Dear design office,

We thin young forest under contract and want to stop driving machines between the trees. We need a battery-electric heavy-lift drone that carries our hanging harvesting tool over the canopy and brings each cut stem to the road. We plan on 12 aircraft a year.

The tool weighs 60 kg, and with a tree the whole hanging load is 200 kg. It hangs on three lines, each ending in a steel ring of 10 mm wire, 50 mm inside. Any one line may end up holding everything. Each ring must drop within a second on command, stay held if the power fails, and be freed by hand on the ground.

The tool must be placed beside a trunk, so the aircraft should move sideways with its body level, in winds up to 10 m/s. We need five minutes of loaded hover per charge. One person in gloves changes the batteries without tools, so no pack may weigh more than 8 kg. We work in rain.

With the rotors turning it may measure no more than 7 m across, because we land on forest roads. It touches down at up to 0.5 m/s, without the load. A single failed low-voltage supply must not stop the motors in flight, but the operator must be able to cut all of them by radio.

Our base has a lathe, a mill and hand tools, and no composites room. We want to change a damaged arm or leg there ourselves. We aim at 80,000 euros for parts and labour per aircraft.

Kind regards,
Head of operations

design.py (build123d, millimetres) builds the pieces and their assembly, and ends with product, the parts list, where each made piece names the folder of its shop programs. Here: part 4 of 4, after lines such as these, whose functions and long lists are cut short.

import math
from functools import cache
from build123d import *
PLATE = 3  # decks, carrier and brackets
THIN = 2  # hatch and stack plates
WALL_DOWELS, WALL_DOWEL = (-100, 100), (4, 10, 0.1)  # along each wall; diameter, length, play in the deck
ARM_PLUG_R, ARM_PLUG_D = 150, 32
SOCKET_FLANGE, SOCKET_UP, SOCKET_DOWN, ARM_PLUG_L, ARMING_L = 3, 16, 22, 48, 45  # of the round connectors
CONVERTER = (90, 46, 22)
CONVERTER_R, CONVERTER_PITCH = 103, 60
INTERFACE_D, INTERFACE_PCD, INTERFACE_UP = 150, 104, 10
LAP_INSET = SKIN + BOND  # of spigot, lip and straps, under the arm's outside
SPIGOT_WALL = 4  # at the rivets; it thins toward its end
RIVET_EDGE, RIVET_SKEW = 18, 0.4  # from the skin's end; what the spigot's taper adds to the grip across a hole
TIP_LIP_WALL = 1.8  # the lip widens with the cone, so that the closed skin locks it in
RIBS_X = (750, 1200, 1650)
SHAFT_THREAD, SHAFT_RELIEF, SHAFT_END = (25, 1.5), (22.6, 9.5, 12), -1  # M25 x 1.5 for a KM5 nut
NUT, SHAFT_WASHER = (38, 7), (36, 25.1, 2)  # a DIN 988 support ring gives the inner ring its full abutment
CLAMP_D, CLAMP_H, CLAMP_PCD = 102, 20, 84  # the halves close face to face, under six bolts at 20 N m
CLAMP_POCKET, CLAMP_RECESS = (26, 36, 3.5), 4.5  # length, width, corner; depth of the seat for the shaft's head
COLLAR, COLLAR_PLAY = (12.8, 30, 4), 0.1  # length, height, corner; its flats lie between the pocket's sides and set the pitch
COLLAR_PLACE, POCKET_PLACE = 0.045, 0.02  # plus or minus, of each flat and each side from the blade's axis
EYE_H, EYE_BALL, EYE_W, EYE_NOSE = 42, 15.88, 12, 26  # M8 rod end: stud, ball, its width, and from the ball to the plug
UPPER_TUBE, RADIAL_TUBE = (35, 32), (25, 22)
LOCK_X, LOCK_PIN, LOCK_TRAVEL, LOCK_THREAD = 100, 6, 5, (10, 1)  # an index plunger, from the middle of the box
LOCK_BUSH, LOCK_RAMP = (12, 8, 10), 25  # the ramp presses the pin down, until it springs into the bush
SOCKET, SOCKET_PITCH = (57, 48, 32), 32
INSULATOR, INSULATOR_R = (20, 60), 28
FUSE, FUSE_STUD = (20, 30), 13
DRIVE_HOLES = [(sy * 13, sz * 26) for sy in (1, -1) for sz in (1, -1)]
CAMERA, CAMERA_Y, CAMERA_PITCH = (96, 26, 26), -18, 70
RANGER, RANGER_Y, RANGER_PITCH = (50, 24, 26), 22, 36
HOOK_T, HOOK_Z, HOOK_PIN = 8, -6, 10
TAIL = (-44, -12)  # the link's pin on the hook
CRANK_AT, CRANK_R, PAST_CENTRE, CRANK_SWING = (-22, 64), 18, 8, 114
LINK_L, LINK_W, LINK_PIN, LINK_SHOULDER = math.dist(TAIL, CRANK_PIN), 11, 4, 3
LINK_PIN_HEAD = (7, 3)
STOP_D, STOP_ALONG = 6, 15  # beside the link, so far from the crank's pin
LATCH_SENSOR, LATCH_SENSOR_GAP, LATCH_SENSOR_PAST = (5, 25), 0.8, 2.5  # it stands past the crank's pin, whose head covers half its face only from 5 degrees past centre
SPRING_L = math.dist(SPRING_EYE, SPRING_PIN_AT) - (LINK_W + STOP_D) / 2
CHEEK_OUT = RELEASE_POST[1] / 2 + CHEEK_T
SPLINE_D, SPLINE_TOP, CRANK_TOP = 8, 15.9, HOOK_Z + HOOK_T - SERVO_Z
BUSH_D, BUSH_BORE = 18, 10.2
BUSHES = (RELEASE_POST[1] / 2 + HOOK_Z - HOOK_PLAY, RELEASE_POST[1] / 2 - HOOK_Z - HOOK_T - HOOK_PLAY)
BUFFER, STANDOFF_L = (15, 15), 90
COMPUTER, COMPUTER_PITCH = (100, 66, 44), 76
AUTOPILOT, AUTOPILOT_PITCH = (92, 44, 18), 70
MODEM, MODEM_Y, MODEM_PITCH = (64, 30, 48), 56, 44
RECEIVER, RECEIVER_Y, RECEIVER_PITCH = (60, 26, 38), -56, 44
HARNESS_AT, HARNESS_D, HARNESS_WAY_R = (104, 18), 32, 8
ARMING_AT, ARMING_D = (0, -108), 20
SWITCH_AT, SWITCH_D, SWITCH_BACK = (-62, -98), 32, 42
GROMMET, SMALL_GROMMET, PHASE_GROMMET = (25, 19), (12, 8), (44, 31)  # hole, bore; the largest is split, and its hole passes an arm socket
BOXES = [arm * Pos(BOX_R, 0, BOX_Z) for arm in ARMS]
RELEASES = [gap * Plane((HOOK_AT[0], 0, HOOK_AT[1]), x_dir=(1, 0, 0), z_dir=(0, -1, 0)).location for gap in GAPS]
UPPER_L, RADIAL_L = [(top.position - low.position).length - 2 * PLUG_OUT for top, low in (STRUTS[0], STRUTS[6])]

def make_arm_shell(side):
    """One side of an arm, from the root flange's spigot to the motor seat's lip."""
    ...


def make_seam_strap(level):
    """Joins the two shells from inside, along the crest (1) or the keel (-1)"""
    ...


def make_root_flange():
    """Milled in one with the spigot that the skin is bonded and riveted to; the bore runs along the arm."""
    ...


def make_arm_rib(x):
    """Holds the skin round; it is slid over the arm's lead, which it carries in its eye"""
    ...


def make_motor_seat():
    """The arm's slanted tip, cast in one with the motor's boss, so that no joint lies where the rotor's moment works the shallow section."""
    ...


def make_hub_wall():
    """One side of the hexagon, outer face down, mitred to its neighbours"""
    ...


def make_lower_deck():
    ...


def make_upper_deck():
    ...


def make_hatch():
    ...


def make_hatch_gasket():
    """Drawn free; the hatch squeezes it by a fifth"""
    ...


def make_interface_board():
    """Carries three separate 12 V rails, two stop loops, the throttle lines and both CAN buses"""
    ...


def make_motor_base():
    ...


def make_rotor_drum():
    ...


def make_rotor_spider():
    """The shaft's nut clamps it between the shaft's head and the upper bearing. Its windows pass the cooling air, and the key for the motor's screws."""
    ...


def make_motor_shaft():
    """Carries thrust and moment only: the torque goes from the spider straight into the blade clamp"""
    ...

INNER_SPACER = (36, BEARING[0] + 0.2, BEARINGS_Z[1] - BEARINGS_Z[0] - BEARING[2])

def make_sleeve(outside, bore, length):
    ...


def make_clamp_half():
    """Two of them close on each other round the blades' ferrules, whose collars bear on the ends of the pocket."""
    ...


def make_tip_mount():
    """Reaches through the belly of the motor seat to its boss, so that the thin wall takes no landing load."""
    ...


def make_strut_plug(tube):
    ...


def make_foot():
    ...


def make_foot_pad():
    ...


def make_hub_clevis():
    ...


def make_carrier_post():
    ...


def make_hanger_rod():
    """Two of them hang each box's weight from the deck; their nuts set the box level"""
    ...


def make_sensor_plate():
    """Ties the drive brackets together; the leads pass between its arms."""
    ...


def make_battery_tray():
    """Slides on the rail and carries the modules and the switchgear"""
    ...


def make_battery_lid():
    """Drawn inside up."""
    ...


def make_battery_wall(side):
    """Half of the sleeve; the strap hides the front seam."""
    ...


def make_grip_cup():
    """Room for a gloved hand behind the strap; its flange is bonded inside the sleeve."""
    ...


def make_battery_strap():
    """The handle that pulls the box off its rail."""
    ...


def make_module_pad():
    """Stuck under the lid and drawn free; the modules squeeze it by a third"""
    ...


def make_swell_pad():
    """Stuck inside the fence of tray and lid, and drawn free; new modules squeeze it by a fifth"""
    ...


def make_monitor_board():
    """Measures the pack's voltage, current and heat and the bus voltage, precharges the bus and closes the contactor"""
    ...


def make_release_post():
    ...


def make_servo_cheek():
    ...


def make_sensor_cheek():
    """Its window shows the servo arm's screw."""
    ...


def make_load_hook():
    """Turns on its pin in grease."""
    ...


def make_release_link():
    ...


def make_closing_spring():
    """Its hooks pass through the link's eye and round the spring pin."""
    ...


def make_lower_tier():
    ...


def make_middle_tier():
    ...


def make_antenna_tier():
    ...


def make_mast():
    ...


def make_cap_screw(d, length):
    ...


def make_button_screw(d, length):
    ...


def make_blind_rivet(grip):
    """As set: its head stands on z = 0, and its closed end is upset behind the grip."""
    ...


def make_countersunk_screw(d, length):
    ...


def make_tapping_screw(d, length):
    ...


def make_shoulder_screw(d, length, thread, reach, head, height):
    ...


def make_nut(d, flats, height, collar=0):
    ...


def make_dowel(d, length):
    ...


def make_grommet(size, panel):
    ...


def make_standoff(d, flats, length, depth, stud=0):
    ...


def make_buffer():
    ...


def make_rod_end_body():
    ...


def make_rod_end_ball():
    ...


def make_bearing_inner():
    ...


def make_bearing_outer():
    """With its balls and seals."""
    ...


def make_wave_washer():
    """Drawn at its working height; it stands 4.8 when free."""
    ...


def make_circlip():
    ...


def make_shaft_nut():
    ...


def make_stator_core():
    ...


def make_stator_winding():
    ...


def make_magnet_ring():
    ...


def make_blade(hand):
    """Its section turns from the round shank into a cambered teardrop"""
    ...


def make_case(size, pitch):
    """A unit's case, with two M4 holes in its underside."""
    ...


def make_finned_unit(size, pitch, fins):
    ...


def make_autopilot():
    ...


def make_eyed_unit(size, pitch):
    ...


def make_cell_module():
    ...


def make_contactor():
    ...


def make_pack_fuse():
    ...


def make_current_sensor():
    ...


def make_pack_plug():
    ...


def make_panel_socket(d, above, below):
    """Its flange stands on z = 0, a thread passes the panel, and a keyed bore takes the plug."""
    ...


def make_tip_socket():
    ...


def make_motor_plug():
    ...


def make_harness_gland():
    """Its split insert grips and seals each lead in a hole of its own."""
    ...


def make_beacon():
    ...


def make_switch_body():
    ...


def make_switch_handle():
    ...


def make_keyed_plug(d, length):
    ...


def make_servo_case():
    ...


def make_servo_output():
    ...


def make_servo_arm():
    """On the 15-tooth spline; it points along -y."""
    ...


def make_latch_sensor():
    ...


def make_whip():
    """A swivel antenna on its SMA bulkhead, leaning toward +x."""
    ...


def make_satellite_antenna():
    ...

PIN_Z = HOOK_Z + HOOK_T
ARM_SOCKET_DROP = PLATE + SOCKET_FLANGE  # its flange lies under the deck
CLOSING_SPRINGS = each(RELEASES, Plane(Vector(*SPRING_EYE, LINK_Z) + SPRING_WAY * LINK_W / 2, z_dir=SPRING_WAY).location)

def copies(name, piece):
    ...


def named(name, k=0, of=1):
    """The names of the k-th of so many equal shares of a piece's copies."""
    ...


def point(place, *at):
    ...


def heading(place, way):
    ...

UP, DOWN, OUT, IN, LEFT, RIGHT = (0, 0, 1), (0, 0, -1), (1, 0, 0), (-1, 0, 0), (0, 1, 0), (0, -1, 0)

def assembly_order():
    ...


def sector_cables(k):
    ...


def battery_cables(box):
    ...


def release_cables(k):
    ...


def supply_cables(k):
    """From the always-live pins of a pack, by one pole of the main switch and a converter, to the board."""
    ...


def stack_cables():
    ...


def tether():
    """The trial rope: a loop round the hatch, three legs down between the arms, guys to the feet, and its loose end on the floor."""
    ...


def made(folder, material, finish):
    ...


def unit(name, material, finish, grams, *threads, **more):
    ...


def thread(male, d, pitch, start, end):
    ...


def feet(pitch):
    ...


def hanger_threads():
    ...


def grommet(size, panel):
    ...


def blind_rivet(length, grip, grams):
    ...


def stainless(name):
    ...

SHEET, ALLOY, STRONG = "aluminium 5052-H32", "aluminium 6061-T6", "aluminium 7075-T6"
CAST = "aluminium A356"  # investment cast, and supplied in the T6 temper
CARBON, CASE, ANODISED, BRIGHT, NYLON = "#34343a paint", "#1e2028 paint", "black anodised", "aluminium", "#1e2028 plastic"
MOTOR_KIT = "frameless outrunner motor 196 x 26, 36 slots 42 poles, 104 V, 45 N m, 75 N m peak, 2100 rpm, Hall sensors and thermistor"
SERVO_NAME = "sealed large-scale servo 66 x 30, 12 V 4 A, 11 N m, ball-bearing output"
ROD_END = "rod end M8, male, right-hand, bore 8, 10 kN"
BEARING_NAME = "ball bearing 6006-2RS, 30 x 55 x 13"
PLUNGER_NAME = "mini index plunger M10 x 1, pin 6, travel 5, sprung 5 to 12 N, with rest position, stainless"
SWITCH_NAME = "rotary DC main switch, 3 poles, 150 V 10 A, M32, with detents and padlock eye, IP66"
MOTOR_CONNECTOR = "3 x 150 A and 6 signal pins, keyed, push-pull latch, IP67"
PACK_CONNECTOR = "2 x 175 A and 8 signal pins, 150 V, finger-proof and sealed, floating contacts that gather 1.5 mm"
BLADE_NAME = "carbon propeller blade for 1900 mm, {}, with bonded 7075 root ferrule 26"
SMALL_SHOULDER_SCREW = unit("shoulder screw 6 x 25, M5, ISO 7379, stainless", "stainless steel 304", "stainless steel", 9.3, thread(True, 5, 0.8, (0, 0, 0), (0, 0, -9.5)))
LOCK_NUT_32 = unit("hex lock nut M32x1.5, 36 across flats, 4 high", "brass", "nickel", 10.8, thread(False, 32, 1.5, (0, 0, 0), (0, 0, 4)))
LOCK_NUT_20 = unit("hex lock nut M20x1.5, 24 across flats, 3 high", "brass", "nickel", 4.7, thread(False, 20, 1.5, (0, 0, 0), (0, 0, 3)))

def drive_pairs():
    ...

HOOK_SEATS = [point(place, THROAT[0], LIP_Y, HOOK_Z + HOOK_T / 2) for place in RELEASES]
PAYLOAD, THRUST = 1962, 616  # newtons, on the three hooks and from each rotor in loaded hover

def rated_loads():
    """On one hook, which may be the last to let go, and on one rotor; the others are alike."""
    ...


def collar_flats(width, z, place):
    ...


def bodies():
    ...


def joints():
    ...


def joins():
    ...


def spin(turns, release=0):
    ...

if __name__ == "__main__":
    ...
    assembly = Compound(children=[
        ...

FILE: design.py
        *copies("Drive screw", make_button_screw(4, 10)),  # Drive screw
        *copies("Bracket screw", make_button_screw(4, 8)),  # Bracket screw
        *copies("Sensor plate", make_sensor_plate()),  # Sensor plate
        *copies("Sensor plate screw", make_button_screw(4, 8)),  # Sensor plate screw
        *copies("Stereo camera", make_eyed_unit(CAMERA, CAMERA_PITCH)),  # Stereo camera
        *copies("Range finder", make_eyed_unit(RANGER, RANGER_PITCH)),  # Range finder
        *copies("Sensor screw", make_button_screw(4, 10)),  # Sensor screw
        *copies("Carrier post", make_carrier_post()),  # Carrier post
        *copies("Hanger rod", make_hanger_rod()),  # Hanger rod
        *copies("Hanger jam nut", make_nut(4, 7, 2)),  # Hanger jam nut
        *copies("Hanger nut", make_nut(4, 7, 3.2, 1.8)),  # Hanger nut
        *copies("Hub clevis", make_hub_clevis()),  # Hub clevis
        *copies("Clevis bolt", make_cap_screw(8, 25)),  # Clevis bolt
        *copies("Clevis screw", make_button_screw(6, 12)),  # Clevis screw
        *copies("Post screw", make_cap_screw(8, 16)),  # Post screw
        *copies("Release post", make_release_post()),  # Release post
        *copies("Release screw", make_button_screw(6, 16)),  # Release screw
        *copies("Servo cheek", make_servo_cheek()),  # Servo cheek
        *copies("Sensor cheek", make_sensor_cheek()),  # Sensor cheek
        *copies("Cheek bolt", make_cap_screw(6, 35)),  # Cheek bolt
        *copies("Cheek nut", make_nut(6, 10, 5.2, 1.8)),  # Cheek nut
        *copies("Load hook", make_load_hook()),  # Load hook
        *copies("Short hook spacer", make_sleeve(BUSH_D, BUSH_BORE, BUSHES[0])),  # Short hook spacer
        *copies("Long hook spacer", make_sleeve(BUSH_D, BUSH_BORE, BUSHES[1])),  # Long hook spacer
        *copies("Hook pin", make_shoulder_screw(HOOK_PIN, 2 * CHEEK_OUT, 8, 13, 16, 7)),  # Hook pin
        *copies("Hook pin nut", make_nut(8, 13, 6.8, 2.4)),  # Hook pin nut
        *copies("Release link", make_release_link()),  # Release link
        *copies("Link pin", make_shoulder_screw(LINK_PIN, LINK_SHOULDER, 3, 4, *LINK_PIN_HEAD)),  # Link pin
        *copies("Stop pin", make_shoulder_screw(STOP_D, 2 * CHEEK_OUT, 5, 9.5, 10, 4.5)),  # Stop pin
        *copies("Spring pin", make_shoulder_screw(STOP_D, 2 * CHEEK_OUT, 5, 9.5, 10, 4.5)),  # Spring pin
        *copies("Stop pin nut", make_nut(5, 8, 4.7, 1.5)),  # Stop pin nut
        *copies("Closing spring", make_closing_spring()),  # Closing spring
        *copies("Servo case", make_servo_case()),  # Servo case
        *copies("Servo output", make_servo_output()),  # Servo output
        *copies("Servo arm", make_servo_arm()),  # Servo arm
        *copies("Servo arm screw", make_cap_screw(4, 6)),  # Servo arm screw
        *copies("Servo screw", make_button_screw(4, 12)),  # Servo screw
        *copies("Servo nut", make_nut(4, 7, 3.2, 1.8)),  # Servo nut
        *copies("Latch sensor", make_latch_sensor()),  # Latch sensor
        *copies("Latch sensor nut", make_nut(5, 8, 2.5)),  # Latch sensor nut
        *copies("Lower deck", make_lower_deck()),  # Lower deck
        *copies("Hub wall", make_hub_wall()),  # Hub wall
        *copies("Wall dowel", make_dowel(*WALL_DOWEL[:2])),  # Wall dowel
        *copies("Upper deck", make_upper_deck()),  # Upper deck
        *copies("Deck screw", make_button_screw(6, 16)),  # Deck screw
        *copies("Deck grommet", make_grommet(GROMMET, PLATE)),  # Deck grommet
        *copies("Release grommet", make_grommet(GROMMET, PLATE)),  # Release grommet
        *copies("Arm socket", make_panel_socket(ARM_PLUG_D, SOCKET_UP + ARM_SOCKET_DROP, SOCKET_DOWN - ARM_SOCKET_DROP)),  # Arm socket
        *copies("Arm socket nut", make_nut(32, 36, 4)),  # Arm socket nut
        *copies("Arm plug", make_keyed_plug(ARM_PLUG_D, ARM_PLUG_L)),  # Arm plug
        *copies("Converter", make_finned_unit(CONVERTER, CONVERTER_PITCH, 8)),  # Converter
        *copies("Converter screw", make_button_screw(4, 10)),  # Converter screw
        *copies("Board standoff", make_standoff(3, 5.5, INTERFACE_UP, 6, 5)),  # Board standoff
        *copies("Interface board", make_interface_board()),  # Interface board
        *copies("Board screw", make_cap_screw(3, 6)),  # Board screw
        *copies("Left arm shell", make_arm_shell(1)),  # Left arm shell
        *copies("Right arm shell", make_arm_shell(-1)),  # Right arm shell
        *copies("Crest strap", make_seam_strap(1)),  # Crest strap
        *copies("Keel strap", make_seam_strap(-1)),  # Keel strap
        *copies("Root flange", make_root_flange()),  # Root flange
        *copies("Root rivet", make_blind_rivet(LAP_INSET + SPIGOT_WALL + RIVET_SKEW)),  # Root rivet
        *copies("Tip rivet", make_blind_rivet(LAP_INSET + TIP_LIP_WALL)),  # Tip rivet
        *copies("Root dowel", make_dowel(8, 20)),  # Root dowel
        *copies("Root bolt", make_cap_screw(8, 20)),  # Root bolt
        *copies("Belly bolt", make_cap_screw(8, 20)),  # Belly bolt
        *copies("Inner rib", make_arm_rib(RIBS_X[0])),  # Inner rib
        *copies("Middle rib", make_arm_rib(RIBS_X[1])),  # Middle rib
        *copies("Outer rib", make_arm_rib(RIBS_X[2])),  # Outer rib
        *copies("Motor seat", make_motor_seat()),  # Motor seat
        *copies("Tip socket", make_tip_socket()),  # Tip socket
        *copies("Tip socket screw", make_button_screw(3, 6)),  # Tip socket screw
        *copies("Motor plug", make_motor_plug()),  # Motor plug
        *copies("Tip mount", make_tip_mount()),  # Tip mount
        *copies("Mount screw", make_countersunk_screw(6, 16)),  # Mount screw
        *copies("Motor base", make_motor_base()),  # Motor base
        *copies("Motor screw", make_cap_screw(8, 16)),  # Motor screw
        *copies("Stator core", make_stator_core()),  # Stator core
        *copies("Stator winding", make_stator_winding()),  # Stator winding
        *copies("Bearing outer ring", make_bearing_outer()),  # Bearing outer ring
        *copies("Bearing inner ring", make_bearing_inner()),  # Bearing inner ring
        *copies("Inner spacer", make_sleeve(*INNER_SPACER)),  # Inner spacer
        *copies("Wave washer", make_wave_washer()),  # Wave washer
        *copies("Circlip", make_circlip()),  # Circlip
        *copies("Motor shaft", make_motor_shaft()),  # Motor shaft
        *copies("Shaft washer", make_sleeve(*SHAFT_WASHER)),  # Shaft washer
        *copies("Shaft nut", make_shaft_nut()),  # Shaft nut
        *copies("Rotor spider", make_rotor_spider()),  # Rotor spider
        *copies("Rotor drum", make_rotor_drum()),  # Rotor drum
        *copies("Magnet ring", make_magnet_ring()),  # Magnet ring
        *copies("Rim screw", make_button_screw(5, 12)),  # Rim screw
        *copies("Clamp half", make_clamp_half()),  # Clamp half
        *copies("Clamp bolt", make_cap_screw(8, 45)),  # Clamp bolt
        *copies("Blade CW", make_blade(1)),  # Blade CW
        *copies("Blade CCW", make_blade(-1)),  # Blade CCW
        *copies("Upper strut", make_sleeve(*UPPER_TUBE, UPPER_L)),  # Upper strut
        *copies("Radial strut", make_sleeve(*RADIAL_TUBE, RADIAL_L)),  # Radial strut
        *copies("Upper strut plug", make_strut_plug(UPPER_TUBE)),  # Upper strut plug
        *copies("Radial strut plug", make_strut_plug(RADIAL_TUBE)),  # Radial strut plug
        *copies("Rod end body", make_rod_end_body()),  # Rod end body
        *copies("Rod end ball", make_rod_end_ball()),  # Rod end ball
        *copies("Rod end nut", make_nut(8, 13, 4)),  # Rod end nut
        *copies("Tip pin screw", make_cap_screw(8, 35)),  # Tip pin screw
        *copies("Fork screw", make_cap_screw(8, 30)),  # Fork screw
        *copies("Foot", make_foot()),  # Foot
        *copies("Foot pad", make_foot_pad()),  # Foot pad
        *copies("Battery tray", make_battery_tray()),  # Battery tray
        *copies("Left battery wall", make_battery_wall(1)),  # Left battery wall
        *copies("Right battery wall", make_battery_wall(-1)),  # Right battery wall
        *copies("Grip cup", make_grip_cup()),  # Grip cup
        *copies("Wall screw", make_tapping_screw(2.9, 9.5)),  # Wall screw
        *copies("Lock insert", make_sleeve(*LOCK_BUSH)),  # Lock insert
        *copies("Battery strap", make_battery_strap()),  # Battery strap
        *copies("Strap screw", make_tapping_screw(2.9, 9.5)),  # Strap screw
        *copies("Pack plug", make_pack_plug()),  # Pack plug
        *copies("Contactor", make_contactor()),  # Contactor
        *copies("Pack fuse", make_pack_fuse()),  # Pack fuse
        *copies("Current sensor", make_current_sensor()),  # Current sensor
        *copies("Box screw", make_tapping_screw(3.5, 13)),  # Box screw
        *copies("Cell module", make_cell_module()),  # Cell module
        *copies("Module pad", make_module_pad()),  # Module pad
        *copies("Swell pad", make_swell_pad()),  # Swell pad
        *copies("Battery lid", make_battery_lid()),  # Battery lid
        *copies("Monitor board", make_monitor_board()),  # Monitor board
        *copies("Monitor screw", make_tapping_screw(2.9, 9.5)),  # Monitor screw

        *copies("Hatch gasket", make_hatch_gasket()),  # Hatch gasket
        *copies("Hatch", make_hatch()),  # Hatch
        *copies("Hatch screw", make_button_screw(3, 6)),  # Hatch screw
        *copies("Harness gland", make_harness_gland()),  # Harness gland
        *copies("Main switch", make_switch_body()),  # Main switch
        *copies("Main switch handle", make_switch_handle()),  # Main switch handle
        *copies("Panel nut", make_nut(32, 36, 4)),  # Panel nut
        *copies("Beacon", make_beacon()),  # Beacon
        *copies("Beacon nut", make_nut(20, 24, 3)),  # Beacon nut
        *copies("Arming socket", make_panel_socket(ARMING_D, SOCKET_UP, SOCKET_DOWN)),  # Arming socket
        *copies("Arming socket nut", make_nut(20, 24, 3)),  # Arming socket nut
        *copies("Arming plug", make_keyed_plug(ARMING_D, ARMING_L)),  # Arming plug
        *copies("Stack buffer", make_buffer()),  # Stack buffer
        *copies("Buffer nut", make_nut(4, 7, 3.2, 1.8)),  # Buffer nut
        *copies("Lower tier", make_lower_tier()),  # Lower tier
        *copies("Middle tier", make_middle_tier()),  # Middle tier
        *copies("Antenna tier", make_antenna_tier()),  # Antenna tier
        *copies("Stack standoff", make_standoff(4, 7, STANDOFF_L, 10)),  # Stack standoff
        *copies("Tier screw", make_button_screw(4, 10)),  # Tier screw
        *copies("Vision computer", make_finned_unit(COMPUTER, COMPUTER_PITCH, 14)),  # Vision computer
        *copies("Flight controller", make_autopilot()),  # Flight controller
        *copies("Modem", make_case(MODEM, MODEM_PITCH)),  # Modem
        *copies("Termination receiver", make_case(RECEIVER, RECEIVER_PITCH)),  # Termination receiver
        *copies("Avionics screw", make_button_screw(4, 8)),  # Avionics screw
        *copies("Whip antenna", make_whip()),  # Whip antenna
        *copies("Whip nut", make_nut(6.35, 8, 2)),  # Whip nut
        *copies("Mast grommet", make_grommet(SMALL_GROMMET, THIN)),  # Mast grommet
        *copies("Mast", make_mast()),  # Mast
        *copies("Satellite antenna", make_satellite_antenna()),  # Satellite antenna
    ])

    product = {
        "name": "Six-rotor forest-thinning drone, 6.2 m",
        "yearly": 12,
        "pieces": {
            "Battery carrier": made("battery_carrier", STRONG, ANODISED),
            "Battery rail": made("battery_rail", ALLOY, ANODISED),
            "Rail screw": stainless("ISO7380 M4x10"),
            "Lock plunger": unit(PLUNGER_NAME, "stainless steel 303", "stainless steel", 6, thread(True, *LOCK_THREAD, (0, 0, 0), (0, 0, PLATE))),
            "Lock plunger pin": unit(PLUNGER_NAME, "stainless steel 303, PA6 knob", "black plastic", 8),
            "Carrier grommet": grommet(GROMMET, PLATE),
            "Phase grommet": unit("split rubber grommet for a 44 mm hole, 44 x 31, 3 mm panel", "rubber EPDM", "black rubber", 7),
            "Pack socket": unit(f"blind-mate battery socket, {PACK_CONNECTOR}", "PBT-GF30 V0", "black plastic", 85, *feet(SOCKET_PITCH)),
            "Socket screw": stainless("ISO7380 M4x10"),
            "Bus insulator": unit("standoff insulator 20 x 60, M6 male-female, 1 kV", "bakelite", "#7a2418 plastic", 36, thread(False, 6, 1, (0, 0, 0), (0, 0, 12)), thread(True, 6, 1, (0, 0, INSULATOR[1]), (0, 0, INSULATOR[1] + 12))),
            "Insulator screw": stainless("ISO7380 M6x12"),
            "Insulator nut": stainless("ISO7040 M6"),
            "Bus plate": made("bus_plate", "copper", "tin"),
            "Drive fuse": unit("bolt-on fuse 150 A, 125 V DC, M5", "ceramic", "white plastic", 25, thread(False, 5, 0.8, (0, 0, 0), (0, 0, 9)), thread(True, 5, 0.8, (0, 0, FUSE[1]), (0, 0, FUSE[1] + FUSE_STUD))),
            "Fuse nut": stainless("ISO7040 M5"),
            "Cable lug": unit("angled cable lug 16 mm2, M5", "copper", "tin", 9),
            "Lug washer": stainless("DIN137 M5"),
            "Lug screw": stainless("ISO7380 M5x8"),
            "Bus cover": made("bus_cover", "PA12", NYLON),
            "Cover screw": stainless("ISO7380 M4x6"),
            "Drive bracket": made("drive_bracket", SHEET, ANODISED),
            "Bracket nut": {"bought": "CLINCH M4"},
            "Motor drive": unit("motor drive (ESC) 28S, 130 V, 100 A, 200 A peak, pulse and CAN inputs, bleed resistor, sealed finned case with its own guarded fan", "aluminium", ANODISED, 600, *[thread(False, 4, 0.7, (0, *at), (9, *at)) for at in DRIVE_HOLES]),
            "Drive screw": stainless("ISO7380 M4x10"),
            "Bracket screw": stainless("ISO7380 M4x8"),
            "Sensor plate": made("sensor_plate", SHEET, ANODISED),
            "Sensor plate screw": stainless("ISO7380 M4x8"),
            "Stereo camera": unit("stereo camera, USB, 5 V 2 W, IP65", "aluminium", ANODISED, 110, *feet(CAMERA_PITCH)),
            "Range finder": unit("laser range finder 100 m, USB, 5 V 1 W, IP67", "aluminium", ANODISED, 50, *feet(RANGER_PITCH)),
            "Sensor screw": stainless("ISO7380 M4x10"),
            "Carrier post": made("carrier_post", ALLOY, ANODISED),
            "Hanger rod": {**made("hanger_rod", "stainless steel 304", "stainless steel"), "threads": hanger_threads()},
            "Hanger jam nut": stainless("ISO4035 M4"),
            "Hanger nut": stainless("ISO10511 M4"),
            "Hub clevis": made("hub_clevis", STRONG, ANODISED),
            "Clevis bolt": stainless("ISO4762 M8x25"),
            "Clevis screw": stainless("ISO7380 M6x12"),
            "Post screw": stainless("ISO4762 M8x16"),
            "Release post": made("release_post", STRONG, ANODISED),
            "Release screw": stainless("ISO7380 M6x16"),
            "Servo cheek": made("servo_cheek", STRONG, ANODISED),
            "Sensor cheek": made("sensor_cheek", STRONG, ANODISED),
            "Cheek bolt": stainless("ISO4762 M6x35"),
            "Cheek nut": stainless("ISO7040 M6"),
            "Load hook": made("load_hook", "alloy steel 42CrMo4", "zinc steel"),
            "Short hook spacer": made("short_hook_spacer", "acetal (POM)", "black plastic"),
            "Long hook spacer": made("long_hook_spacer", "acetal (POM)", "black plastic"),
            "Hook pin": unit("shoulder screw 10 x 25, M8, ISO 7379, stainless", "stainless steel 304", "stainless steel", 30, thread(True, 8, 1.25, (0, 0, 0), (0, 0, -13))),
            "Hook pin nut": stainless("ISO7040 M8"),
            "Release link": made("release_link", STRONG, ANODISED),
            "Link pin": unit("shoulder screw 4 x 3, M3, 12.9, zinc flake", "alloy steel 12.9", "zinc steel", 1.3, thread(True, 3, 0.5, (0, 0, 0), (0, 0, -4))),
            "Stop pin": SMALL_SHOULDER_SCREW,
            "Spring pin": SMALL_SHOULDER_SCREW,
            "Stop pin nut": stainless("ISO7040 M5"),
            "Closing spring": made("closing_spring", "stainless steel 304", "stainless steel"),
            "Servo case": unit(SERVO_NAME, "aluminium", ANODISED, 235),
            "Servo output": unit(SERVO_NAME, "stainless steel 304", "steel", 2.4, thread(False, 4, 0.7, (0, 0, SPLINE_TOP), (0, 0, SPLINE_TOP - 6))),
            "Servo arm": unit("aluminium servo arm, 15-tooth spline, 18 mm, M3", "aluminium", ANODISED, 3.6, thread(False, 3, 0.5, (0, -CRANK_R, CRANK_TOP), (0, -CRANK_R, CRANK_TOP - 4))),
            "Servo arm screw": stainless("ISO4762 M4x6"),
            "Servo screw": stainless("ISO7380 M4x12"),
            "Servo nut": stainless("ISO10511 M4"),
            "Latch sensor": unit("inductive proximity sensor M5 x 25, 1.5 mm, flush, 12 V, IP67", "stainless steel 304", "stainless steel", 4, thread(True, LATCH_SENSOR[0], 0.5, (0, 0, 0), (0, 0, LATCH_SENSOR[1]))),
            "Latch sensor nut": stainless("ISO4035 M5x0.5"),
            "Lower deck": made("lower_deck", STRONG, CARBON),
            "Hub wall": made("hub_wall", STRONG, ANODISED),
            "Wall dowel": stainless("ISO2338 4x10"),
            "Upper deck": made("upper_deck", STRONG, CARBON),
            "Deck screw": stainless("ISO7380 M6x16"),
            "Deck grommet": grommet(GROMMET, PLATE),
            "Release grommet": grommet(GROMMET, PLATE),
            "Arm socket": unit(f"hybrid motor connector, rear-mount socket M32, {MOTOR_CONNECTOR}", "aluminium", ANODISED, 75, thread(True, ARM_PLUG_D, 1.5, (0, 0, SOCKET_FLANGE), (0, 0, SOCKET_UP + ARM_SOCKET_DROP))),
            "Arm socket nut": LOCK_NUT_32,
            "Arm plug": unit(f"hybrid motor connector, cable plug, {MOTOR_CONNECTOR}", "aluminium", ANODISED, 85),
            "Converter": unit("isolated DC-DC converter, 84 to 130 V in with under-voltage cut-off, 12 V 15 A out", "aluminium", ANODISED, 190, *feet(CONVERTER_PITCH)),
            "Converter screw": stainless("ISO7380 M4x10"),
            "Board standoff": unit("hexagon standoff M3 x 10, male-female, 5.5 across flats, stainless", "stainless steel 304", "stainless steel", 2, thread(True, 3, 0.5, (0, 0, 0), (0, 0, -5)), thread(False, 3, 0.5, (0, 0, INTERFACE_UP), (0, 0, INTERFACE_UP - 6))),
            "Interface board": made("interface_board", "FR4", "green"),
            "Board screw": stainless("ISO4762 M3x6"),
            "Left arm shell": made("left_arm_shell", SHEET, CARBON),
            "Right arm shell": made("right_arm_shell", SHEET, CARBON),
            "Crest strap": made("crest_strap", SHEET, BRIGHT),
            "Keel strap": made("keel_strap", SHEET, BRIGHT),
            "Root flange": made("root_flange", ALLOY, CARBON),
            "Root rivet": blind_rivet(11, "5 to 6.5", 1.2),
            "Tip rivet": blind_rivet(8, "1 to 3.5", 1),
            "Root dowel": stainless("ISO2338 8x20"),
            "Root bolt": {"bought": "ISO4762 M8x20", "finish": "dark grey paint"},
            "Belly bolt": {"bought": "ISO4762 M8x20", "finish": "dark grey paint"},
            "Inner rib": made("inner_rib", "PA12", NYLON),
            "Middle rib": made("middle_rib", "PA12", NYLON),
            "Outer rib": made("outer_rib", "PA12", NYLON),
            "Motor seat": made("motor_seat", CAST, CARBON),
            "Tip socket": unit(f"hybrid motor connector, flange socket with slanted outlet, {MOTOR_CONNECTOR}", "aluminium", ANODISED, 65),
            "Tip socket screw": stainless("ISO7380 M3x6"),
            "Motor plug": unit(f"hybrid motor connector, angled plug, {MOTOR_CONNECTOR}", "aluminium", ANODISED, 60),
            "Tip mount": made("tip_mount", STRONG, BRIGHT),
            "Mount screw": stainless("ISO10642 M6x16"),
            "Motor base": made("motor_base", ALLOY, ANODISED),
            "Motor screw": stainless("ISO4762 M8x16"),
            "Stator core": unit(MOTOR_KIT, "laminated silicon steel", "dark grey paint", 1330),
            "Stator winding": unit(MOTOR_KIT, "copper, varnished", "copper", 720),
            "Bearing outer ring": unit(BEARING_NAME, "bearing steel", "steel", 78),
            "Bearing inner ring": unit(BEARING_NAME, "bearing steel", "steel", 42),
            "Inner spacer": made("inner_spacer", STRONG, BRIGHT),
            "Wave washer": unit("wave spring washer for bearing 6006, 54.6 x 47 x 0.6, 110 N", "stainless spring steel 301", "stainless steel", 3, flexible=True),
            "Circlip": unit("bore circlip DIN 472 55 x 2, groove 58 x 2.15", "stainless spring steel 301", "stainless steel", 9, flexible=True),
            "Motor shaft": made("motor_shaft", "alloy steel 42CrMo4", "zinc steel"),
            "Shaft washer": unit("support ring DIN 988 25 x 36 x 2, hardened", "spring steel", "zinc steel", 8.2),
            "Shaft nut": unit("self-locking shaft nut KM5, M25 x 1.5", "zinc steel", "zinc steel", 28, thread(False, *SHAFT_THREAD, (0, 0, 0), (0, 0, NUT[1]))),
            "Rotor spider": made("rotor_spider", STRONG, ANODISED),
            "Rotor drum": made("rotor_drum", ALLOY, BRIGHT),
            "Magnet ring": unit(MOTOR_KIT, "steel ring with neodymium magnets", "nickel", 960),
            "Rim screw": stainless("ISO7380 M5x12"),
            "Clamp half": made("clamp_half", STRONG, ANODISED),
            "Clamp bolt": {"bought": "ISO4762 M8x45"},
            "Blade CW": unit(BLADE_NAME.format("clockwise"), "carbon fibre over foam, aluminium root", "#26262a plastic", 430),
            "Blade CCW": unit(BLADE_NAME.format("anticlockwise"), "carbon fibre over foam, aluminium root", "#26262a plastic", 430),
            "Upper strut": unit(f"carbon fibre tube 35 x 32, {UPPER_L:.0f} long", "carbon fibre", "#26262a plastic", round(0.245 * UPPER_L)),
            "Radial strut": unit(f"carbon fibre tube 25 x 22, {RADIAL_L:.0f} long", "carbon fibre", "#26262a plastic", round(0.172 * RADIAL_L)),
            "Upper strut plug": made("upper_strut_plug", STRONG, ANODISED),
            "Radial strut plug": made("radial_strut_plug", STRONG, ANODISED),
            "Rod end body": unit(ROD_END, "zinc steel", "zinc steel", 21.7, thread(True, 8, 1.25, (0, 0, -EYE_H), (0, 0, -17))),
            "Rod end ball": unit(ROD_END, "bearing steel", "chrome", 10.3),
            "Rod end nut": stainless("ISO4035 M8"),
            "Tip pin screw": stainless("ISO4762 M8x35"),
            "Fork screw": stainless("ISO4762 M8x30"),
            "Foot": made("foot", STRONG, BRIGHT),
            "Foot pad": made("foot_pad", "rubber CR", "black rubber"),
            "Battery tray": made("battery_tray", "PA12", NYLON),
            "Left battery wall": made("left_battery_wall", SHEET, CASE),
            "Right battery wall": made("right_battery_wall", SHEET, CASE),
            "Grip cup": made("grip_cup", "PA12", NYLON),
            "Wall screw": {"bought": "TAPPING 2.9x9.5", "finish": "dark grey paint"},
            "Lock insert": unit("knurled press-in bush for plastics, 12 x 8 x 10, stainless", "stainless steel 303", "stainless steel", 5),
            "Battery strap": made("battery_strap", STRONG, BRIGHT),
            "Strap screw": stainless("TAPPING 2.9x9.5"),
            "Pack plug": unit(f"blind-mate battery plug, {PACK_CONNECTOR}", "PBT-GF30 V0", "black plastic", 70),
            "Contactor": unit("sealed DC contactor 100 A, 200 A for 3 minutes, 450 V, coil 12 V 3 W", "PA6-GF30 V0", "black plastic", 150),
            "Pack fuse": unit("fuse 175 A, 125 V DC, in covered holder with a fused 3 A tap", "PA6-GF30 V0", "black plastic", 55),
            "Current sensor": unit("Hall current sensor 200 A either way, 3.3 V, on a foot", "PA6-GF30 V0", "black plastic", 35),
            "Box screw": stainless("TAPPING 3.5x13"),
            "Cell module": unit("lithium polymer battery module 14S, 51.8 V 10 Ah, 150 A, with cell protection and thermistor", "lithium pouch cells", "#2c4f8a plastic", 2500),
            "Module pad": made("module_pad", "foam", "dark grey foam"),
            "Swell pad": made("swell_pad", "foam", "dark grey foam"),
            "Battery lid": made("battery_lid", "PA12", NYLON),
            "Monitor board": made("monitor_board", "FR4", "green"),
            "Monitor screw": stainless("TAPPING 2.9x9.5"),
            "Hatch gasket": made("hatch_gasket", "rubber EPDM", "black rubber"),
            "Hatch": made("hatch", SHEET, CARBON),
            "Hatch screw": stainless("ISO7380 M3x6"),
            "Harness gland": unit("cable gland M32 with split seven-hole insert, IP67", "PA6", "black plastic", 24, thread(True, HARNESS_D, 1.5, (0, 0, 0), (0, 0, -10))),
            "Main switch": unit(SWITCH_NAME, "PA6-GF30 V0", "black plastic", 60, thread(True, SWITCH_D, 1.5, (0, 0, 0), (0, 0, -SWITCH_BACK))),
            "Main switch handle": unit(SWITCH_NAME, "PA6-GF30 V0", "black plastic", 9),
            "Panel nut": LOCK_NUT_32,
            "Beacon": unit("LED strobe beacon with sounder, 12 V 4 W, M20 stem, IP66", "PC", "white plastic", 45, thread(True, ARMING_D, 1.5, (0, 0, 0), (0, 0, -10))),
            "Beacon nut": LOCK_NUT_20,
            "Arming socket": unit("circular connector, panel socket M20, 4 x 10 A, keyed, IP67", "aluminium", ANODISED, 25, thread(True, ARMING_D, 1.5, (0, 0, 0), (0, 0, -SOCKET_DOWN))),
            "Arming socket nut": LOCK_NUT_20,
            "Arming plug": unit("circular connector, shorting plug with two separate bridges, 4 x 10 A, keyed, locking ring", "PA6", "#8c1c2c plastic", 22),
            "Stack buffer": unit("rubber buffer mount 15 x 15 M4, two studs 10 mm", "rubber CR on steel", "black rubber", 8, thread(True, 4, 0.7, (0, 0, 0), (0, 0, -10)), thread(True, 4, 0.7, (0, 0, BUFFER[1]), (0, 0, BUFFER[1] + 10))),
            "Buffer nut": stainless("ISO10511 M4"),
            "Lower tier": made("lower_tier", SHEET, ANODISED),
            "Middle tier": made("middle_tier", SHEET, ANODISED),
            "Antenna tier": made("antenna_tier", SHEET, ANODISED),
            "Stack standoff": unit("hexagon standoff M4 x 90, female-female, 7 across flats, aluminium", "aluminium", BRIGHT, 10, thread(False, 4, 0.7, (0, 0, 0), (0, 0, 10)), thread(False, 4, 0.7, (0, 0, STANDOFF_L), (0, 0, STANDOFF_L - 10))),
            "Tier screw": stainless("ISO7380 M4x10"),
            "Vision computer": unit("vision computer, 12 V 25 W, sealed finned case", "aluminium", "dark grey paint", 420, *feet(COMPUTER_PITCH)),
            "Flight controller": unit("flight controller, three inertial sensors, barometer, two CAN buses, two 5 V inputs, 3 W, sealed", "aluminium", "#6a2430 paint", 75, *feet(AUTOPILOT_PITCH)),
            "Modem": unit("5G modem, USB, 5 V 6 W", "aluminium", "grey paint", 110, *feet(MODEM_PITCH)),
            "Termination receiver": unit("flight termination receiver, two channels, each with its own supply and two 5 A stop relays in series, 12 V 3 W, sealed", "ABS", "dark grey plastic", 75, *feet(RECEIVER_PITCH)),
            "Avionics screw": stainless("ISO7380 M4x8"),
            "Whip antenna": unit("swivel whip antenna 150 mm on SMA bulkhead", "TPU", "black plastic", 14, thread(True, 6.35, 0.706, (0, 0, 0), (0, 0, -10))),
            "Whip nut": unit("SMA panel nut 1/4-36", "brass", "gold", 0.5, thread(False, 6.35, 0.706, (0, 0, 0), (0, 0, 2))),
            "Mast grommet": grommet(SMALL_GROMMET, THIN),
            "Mast": made("mast", ALLOY, BRIGHT),
            "Satellite antenna": unit("RTK satellite receiver with antenna, CAN, 5 V 1 W, M4 stud", "ASA", "dark grey plastic", 48, thread(True, 4, 0.7, (0, 0, 0), (0, 0, -8))),
        },
        "bodies": bodies(),
        "joins": joins(),
        "joints": joints(),
        "loops": [{"between": [f"link {n}", f"hook {n}"], "at": point(place, *TAIL, PIN_Z), "axis": heading(place, UP)} for n, place in enumerate(RELEASES, 1)],
        "stops": [{"joint": f"release {n}", "at": 0, "between": [f"Release link-{n}", f"Stop pin-{n}"]} for n in (1, 2, 3)],
        "springs": [{"copy": f"Closing spring-{n}", "from": [f"link {n}", point(place, 0, 0, 0)], "to": ["frame", point(place, 0, 0, SPRING_L)]} for n, place in enumerate(CLOSING_SPRINGS, 1)],
        "drives": drive_pairs(),  # a rotor lifts its 616 N (aircraft, leads and load) at 1705 rpm and 42 N m, and 1.5 times that at 2090 rpm and 63 N m
        "tools": [{"on": f"Load hook-{n}", "at": at, "payload_kg": 66.7} for n, at in enumerate(HOOK_SEATS, 1)],
        "tolerances": {"Clamp half": collar_flats(CLAMP_POCKET[1], CLAMP_H / 2, POCKET_PLACE),
                       **{blade: collar_flats(CLAMP_POCKET[1] - COLLAR_PLAY, 0, COLLAR_PLACE) for blade in ("Blade CW", "Blade CCW")}},
        "balances": True,  # it flies
        "carries": [{"on": named("Load hook"), "newtons": PAYLOAD}],
        # Supply
        #   104 V bus: six packs of two 14S modules, 6.2 kWh; each through its 175 A fuse, current sensor, contactor and blind-mate plug to the two covered bus plates. 480 A in loaded hover, 900 A peak.
        #   104 V standby: a 3 A tap ahead of the contactor in every pack; bays 3, 5 and 1 pass it through one pole each of the main switch to converters A, B and C, which shut off at 3 V a cell.
        #   12 V rail A, 15 A, loaded with 5.5 A: stop loop A, 5 V regulator A, receiver channel A, computer.
        #   12 V rail B, 15 A, loaded with 3.3 A: stop loop B, 5 V regulator B, receiver channel B, beacon, and the monitor boards' logic while the loops are open.
        #   12 V rail C, 15 A, loaded with 12 A: the three servos and latch sensors, and nothing that the flight needs.
        #   Stop loops A and B, 1.9 A: each through its own 5 A fuse, bridge of the arming plug and two receiver relays in series. Either alone holds all six contactors, through a diode and a fuse for each pack.
        #     The radio's stop opens all four relays, and the arming plug both bridges: all contactors drop and so cut the drives; the releases stay live.
        #   5 V A and B, 1 A each: the flight controller's two inputs; it feeds the satellite receiver.
        # Loads
        #   Motors 1 to 6, with their Hall sensors and thermistors: drives 1 to 6 (200 A peak, 150 A fuse, 16 mm2 pair), by a hybrid lead of 3 x 16 mm2 through arm socket, arm and tip socket.
        #   Drives: a throttle pulse of their own and CAN 1, one lead each from the interface board; either signal alone flies. Monitor boards: CAN 2. Both buses run at 250 kbit/s.
        #   Contactor coils and precharge: the pack's monitor board, one lead each; it reads both modules, the current sensor, and pack and bus voltage, and closes only on a bus within 1 V of its pack.
        #   Release servos and latch sensors: the flight controller's pulse outputs and inputs, by stack lead B, the interface board and one lead each.
        #   Beacon: the interface board lights and sounds it whenever a stop loop is closed, or on the flight controller's alert.
        #   Stereo camera, range finder and modem: USB from the vision computer. Whips: coaxial leads to modem and receiver.
        "cables": [*(c for k in range(6) for c in sector_cables(k) + battery_cables(BOXES[k])), *(c for k in range(3) for c in release_cables(k) + supply_cables(k)), *stack_cables(), *tether()],
        "order": assembly_order(),
        "show": [{"move": spin(1), "seconds": 1.5, "steady": True}, {"move": spin(4), "seconds": 1.5, "steady": True}, {"move": spin(7, CRANK_SWING), "seconds": 1.5, "steady": True}, {"move": spin(10), "seconds": 1.5, "steady": True}],
        "spec": {"grams": 125000, "volts": 104, "watts": 50000, "loads": rated_loads()},
    }
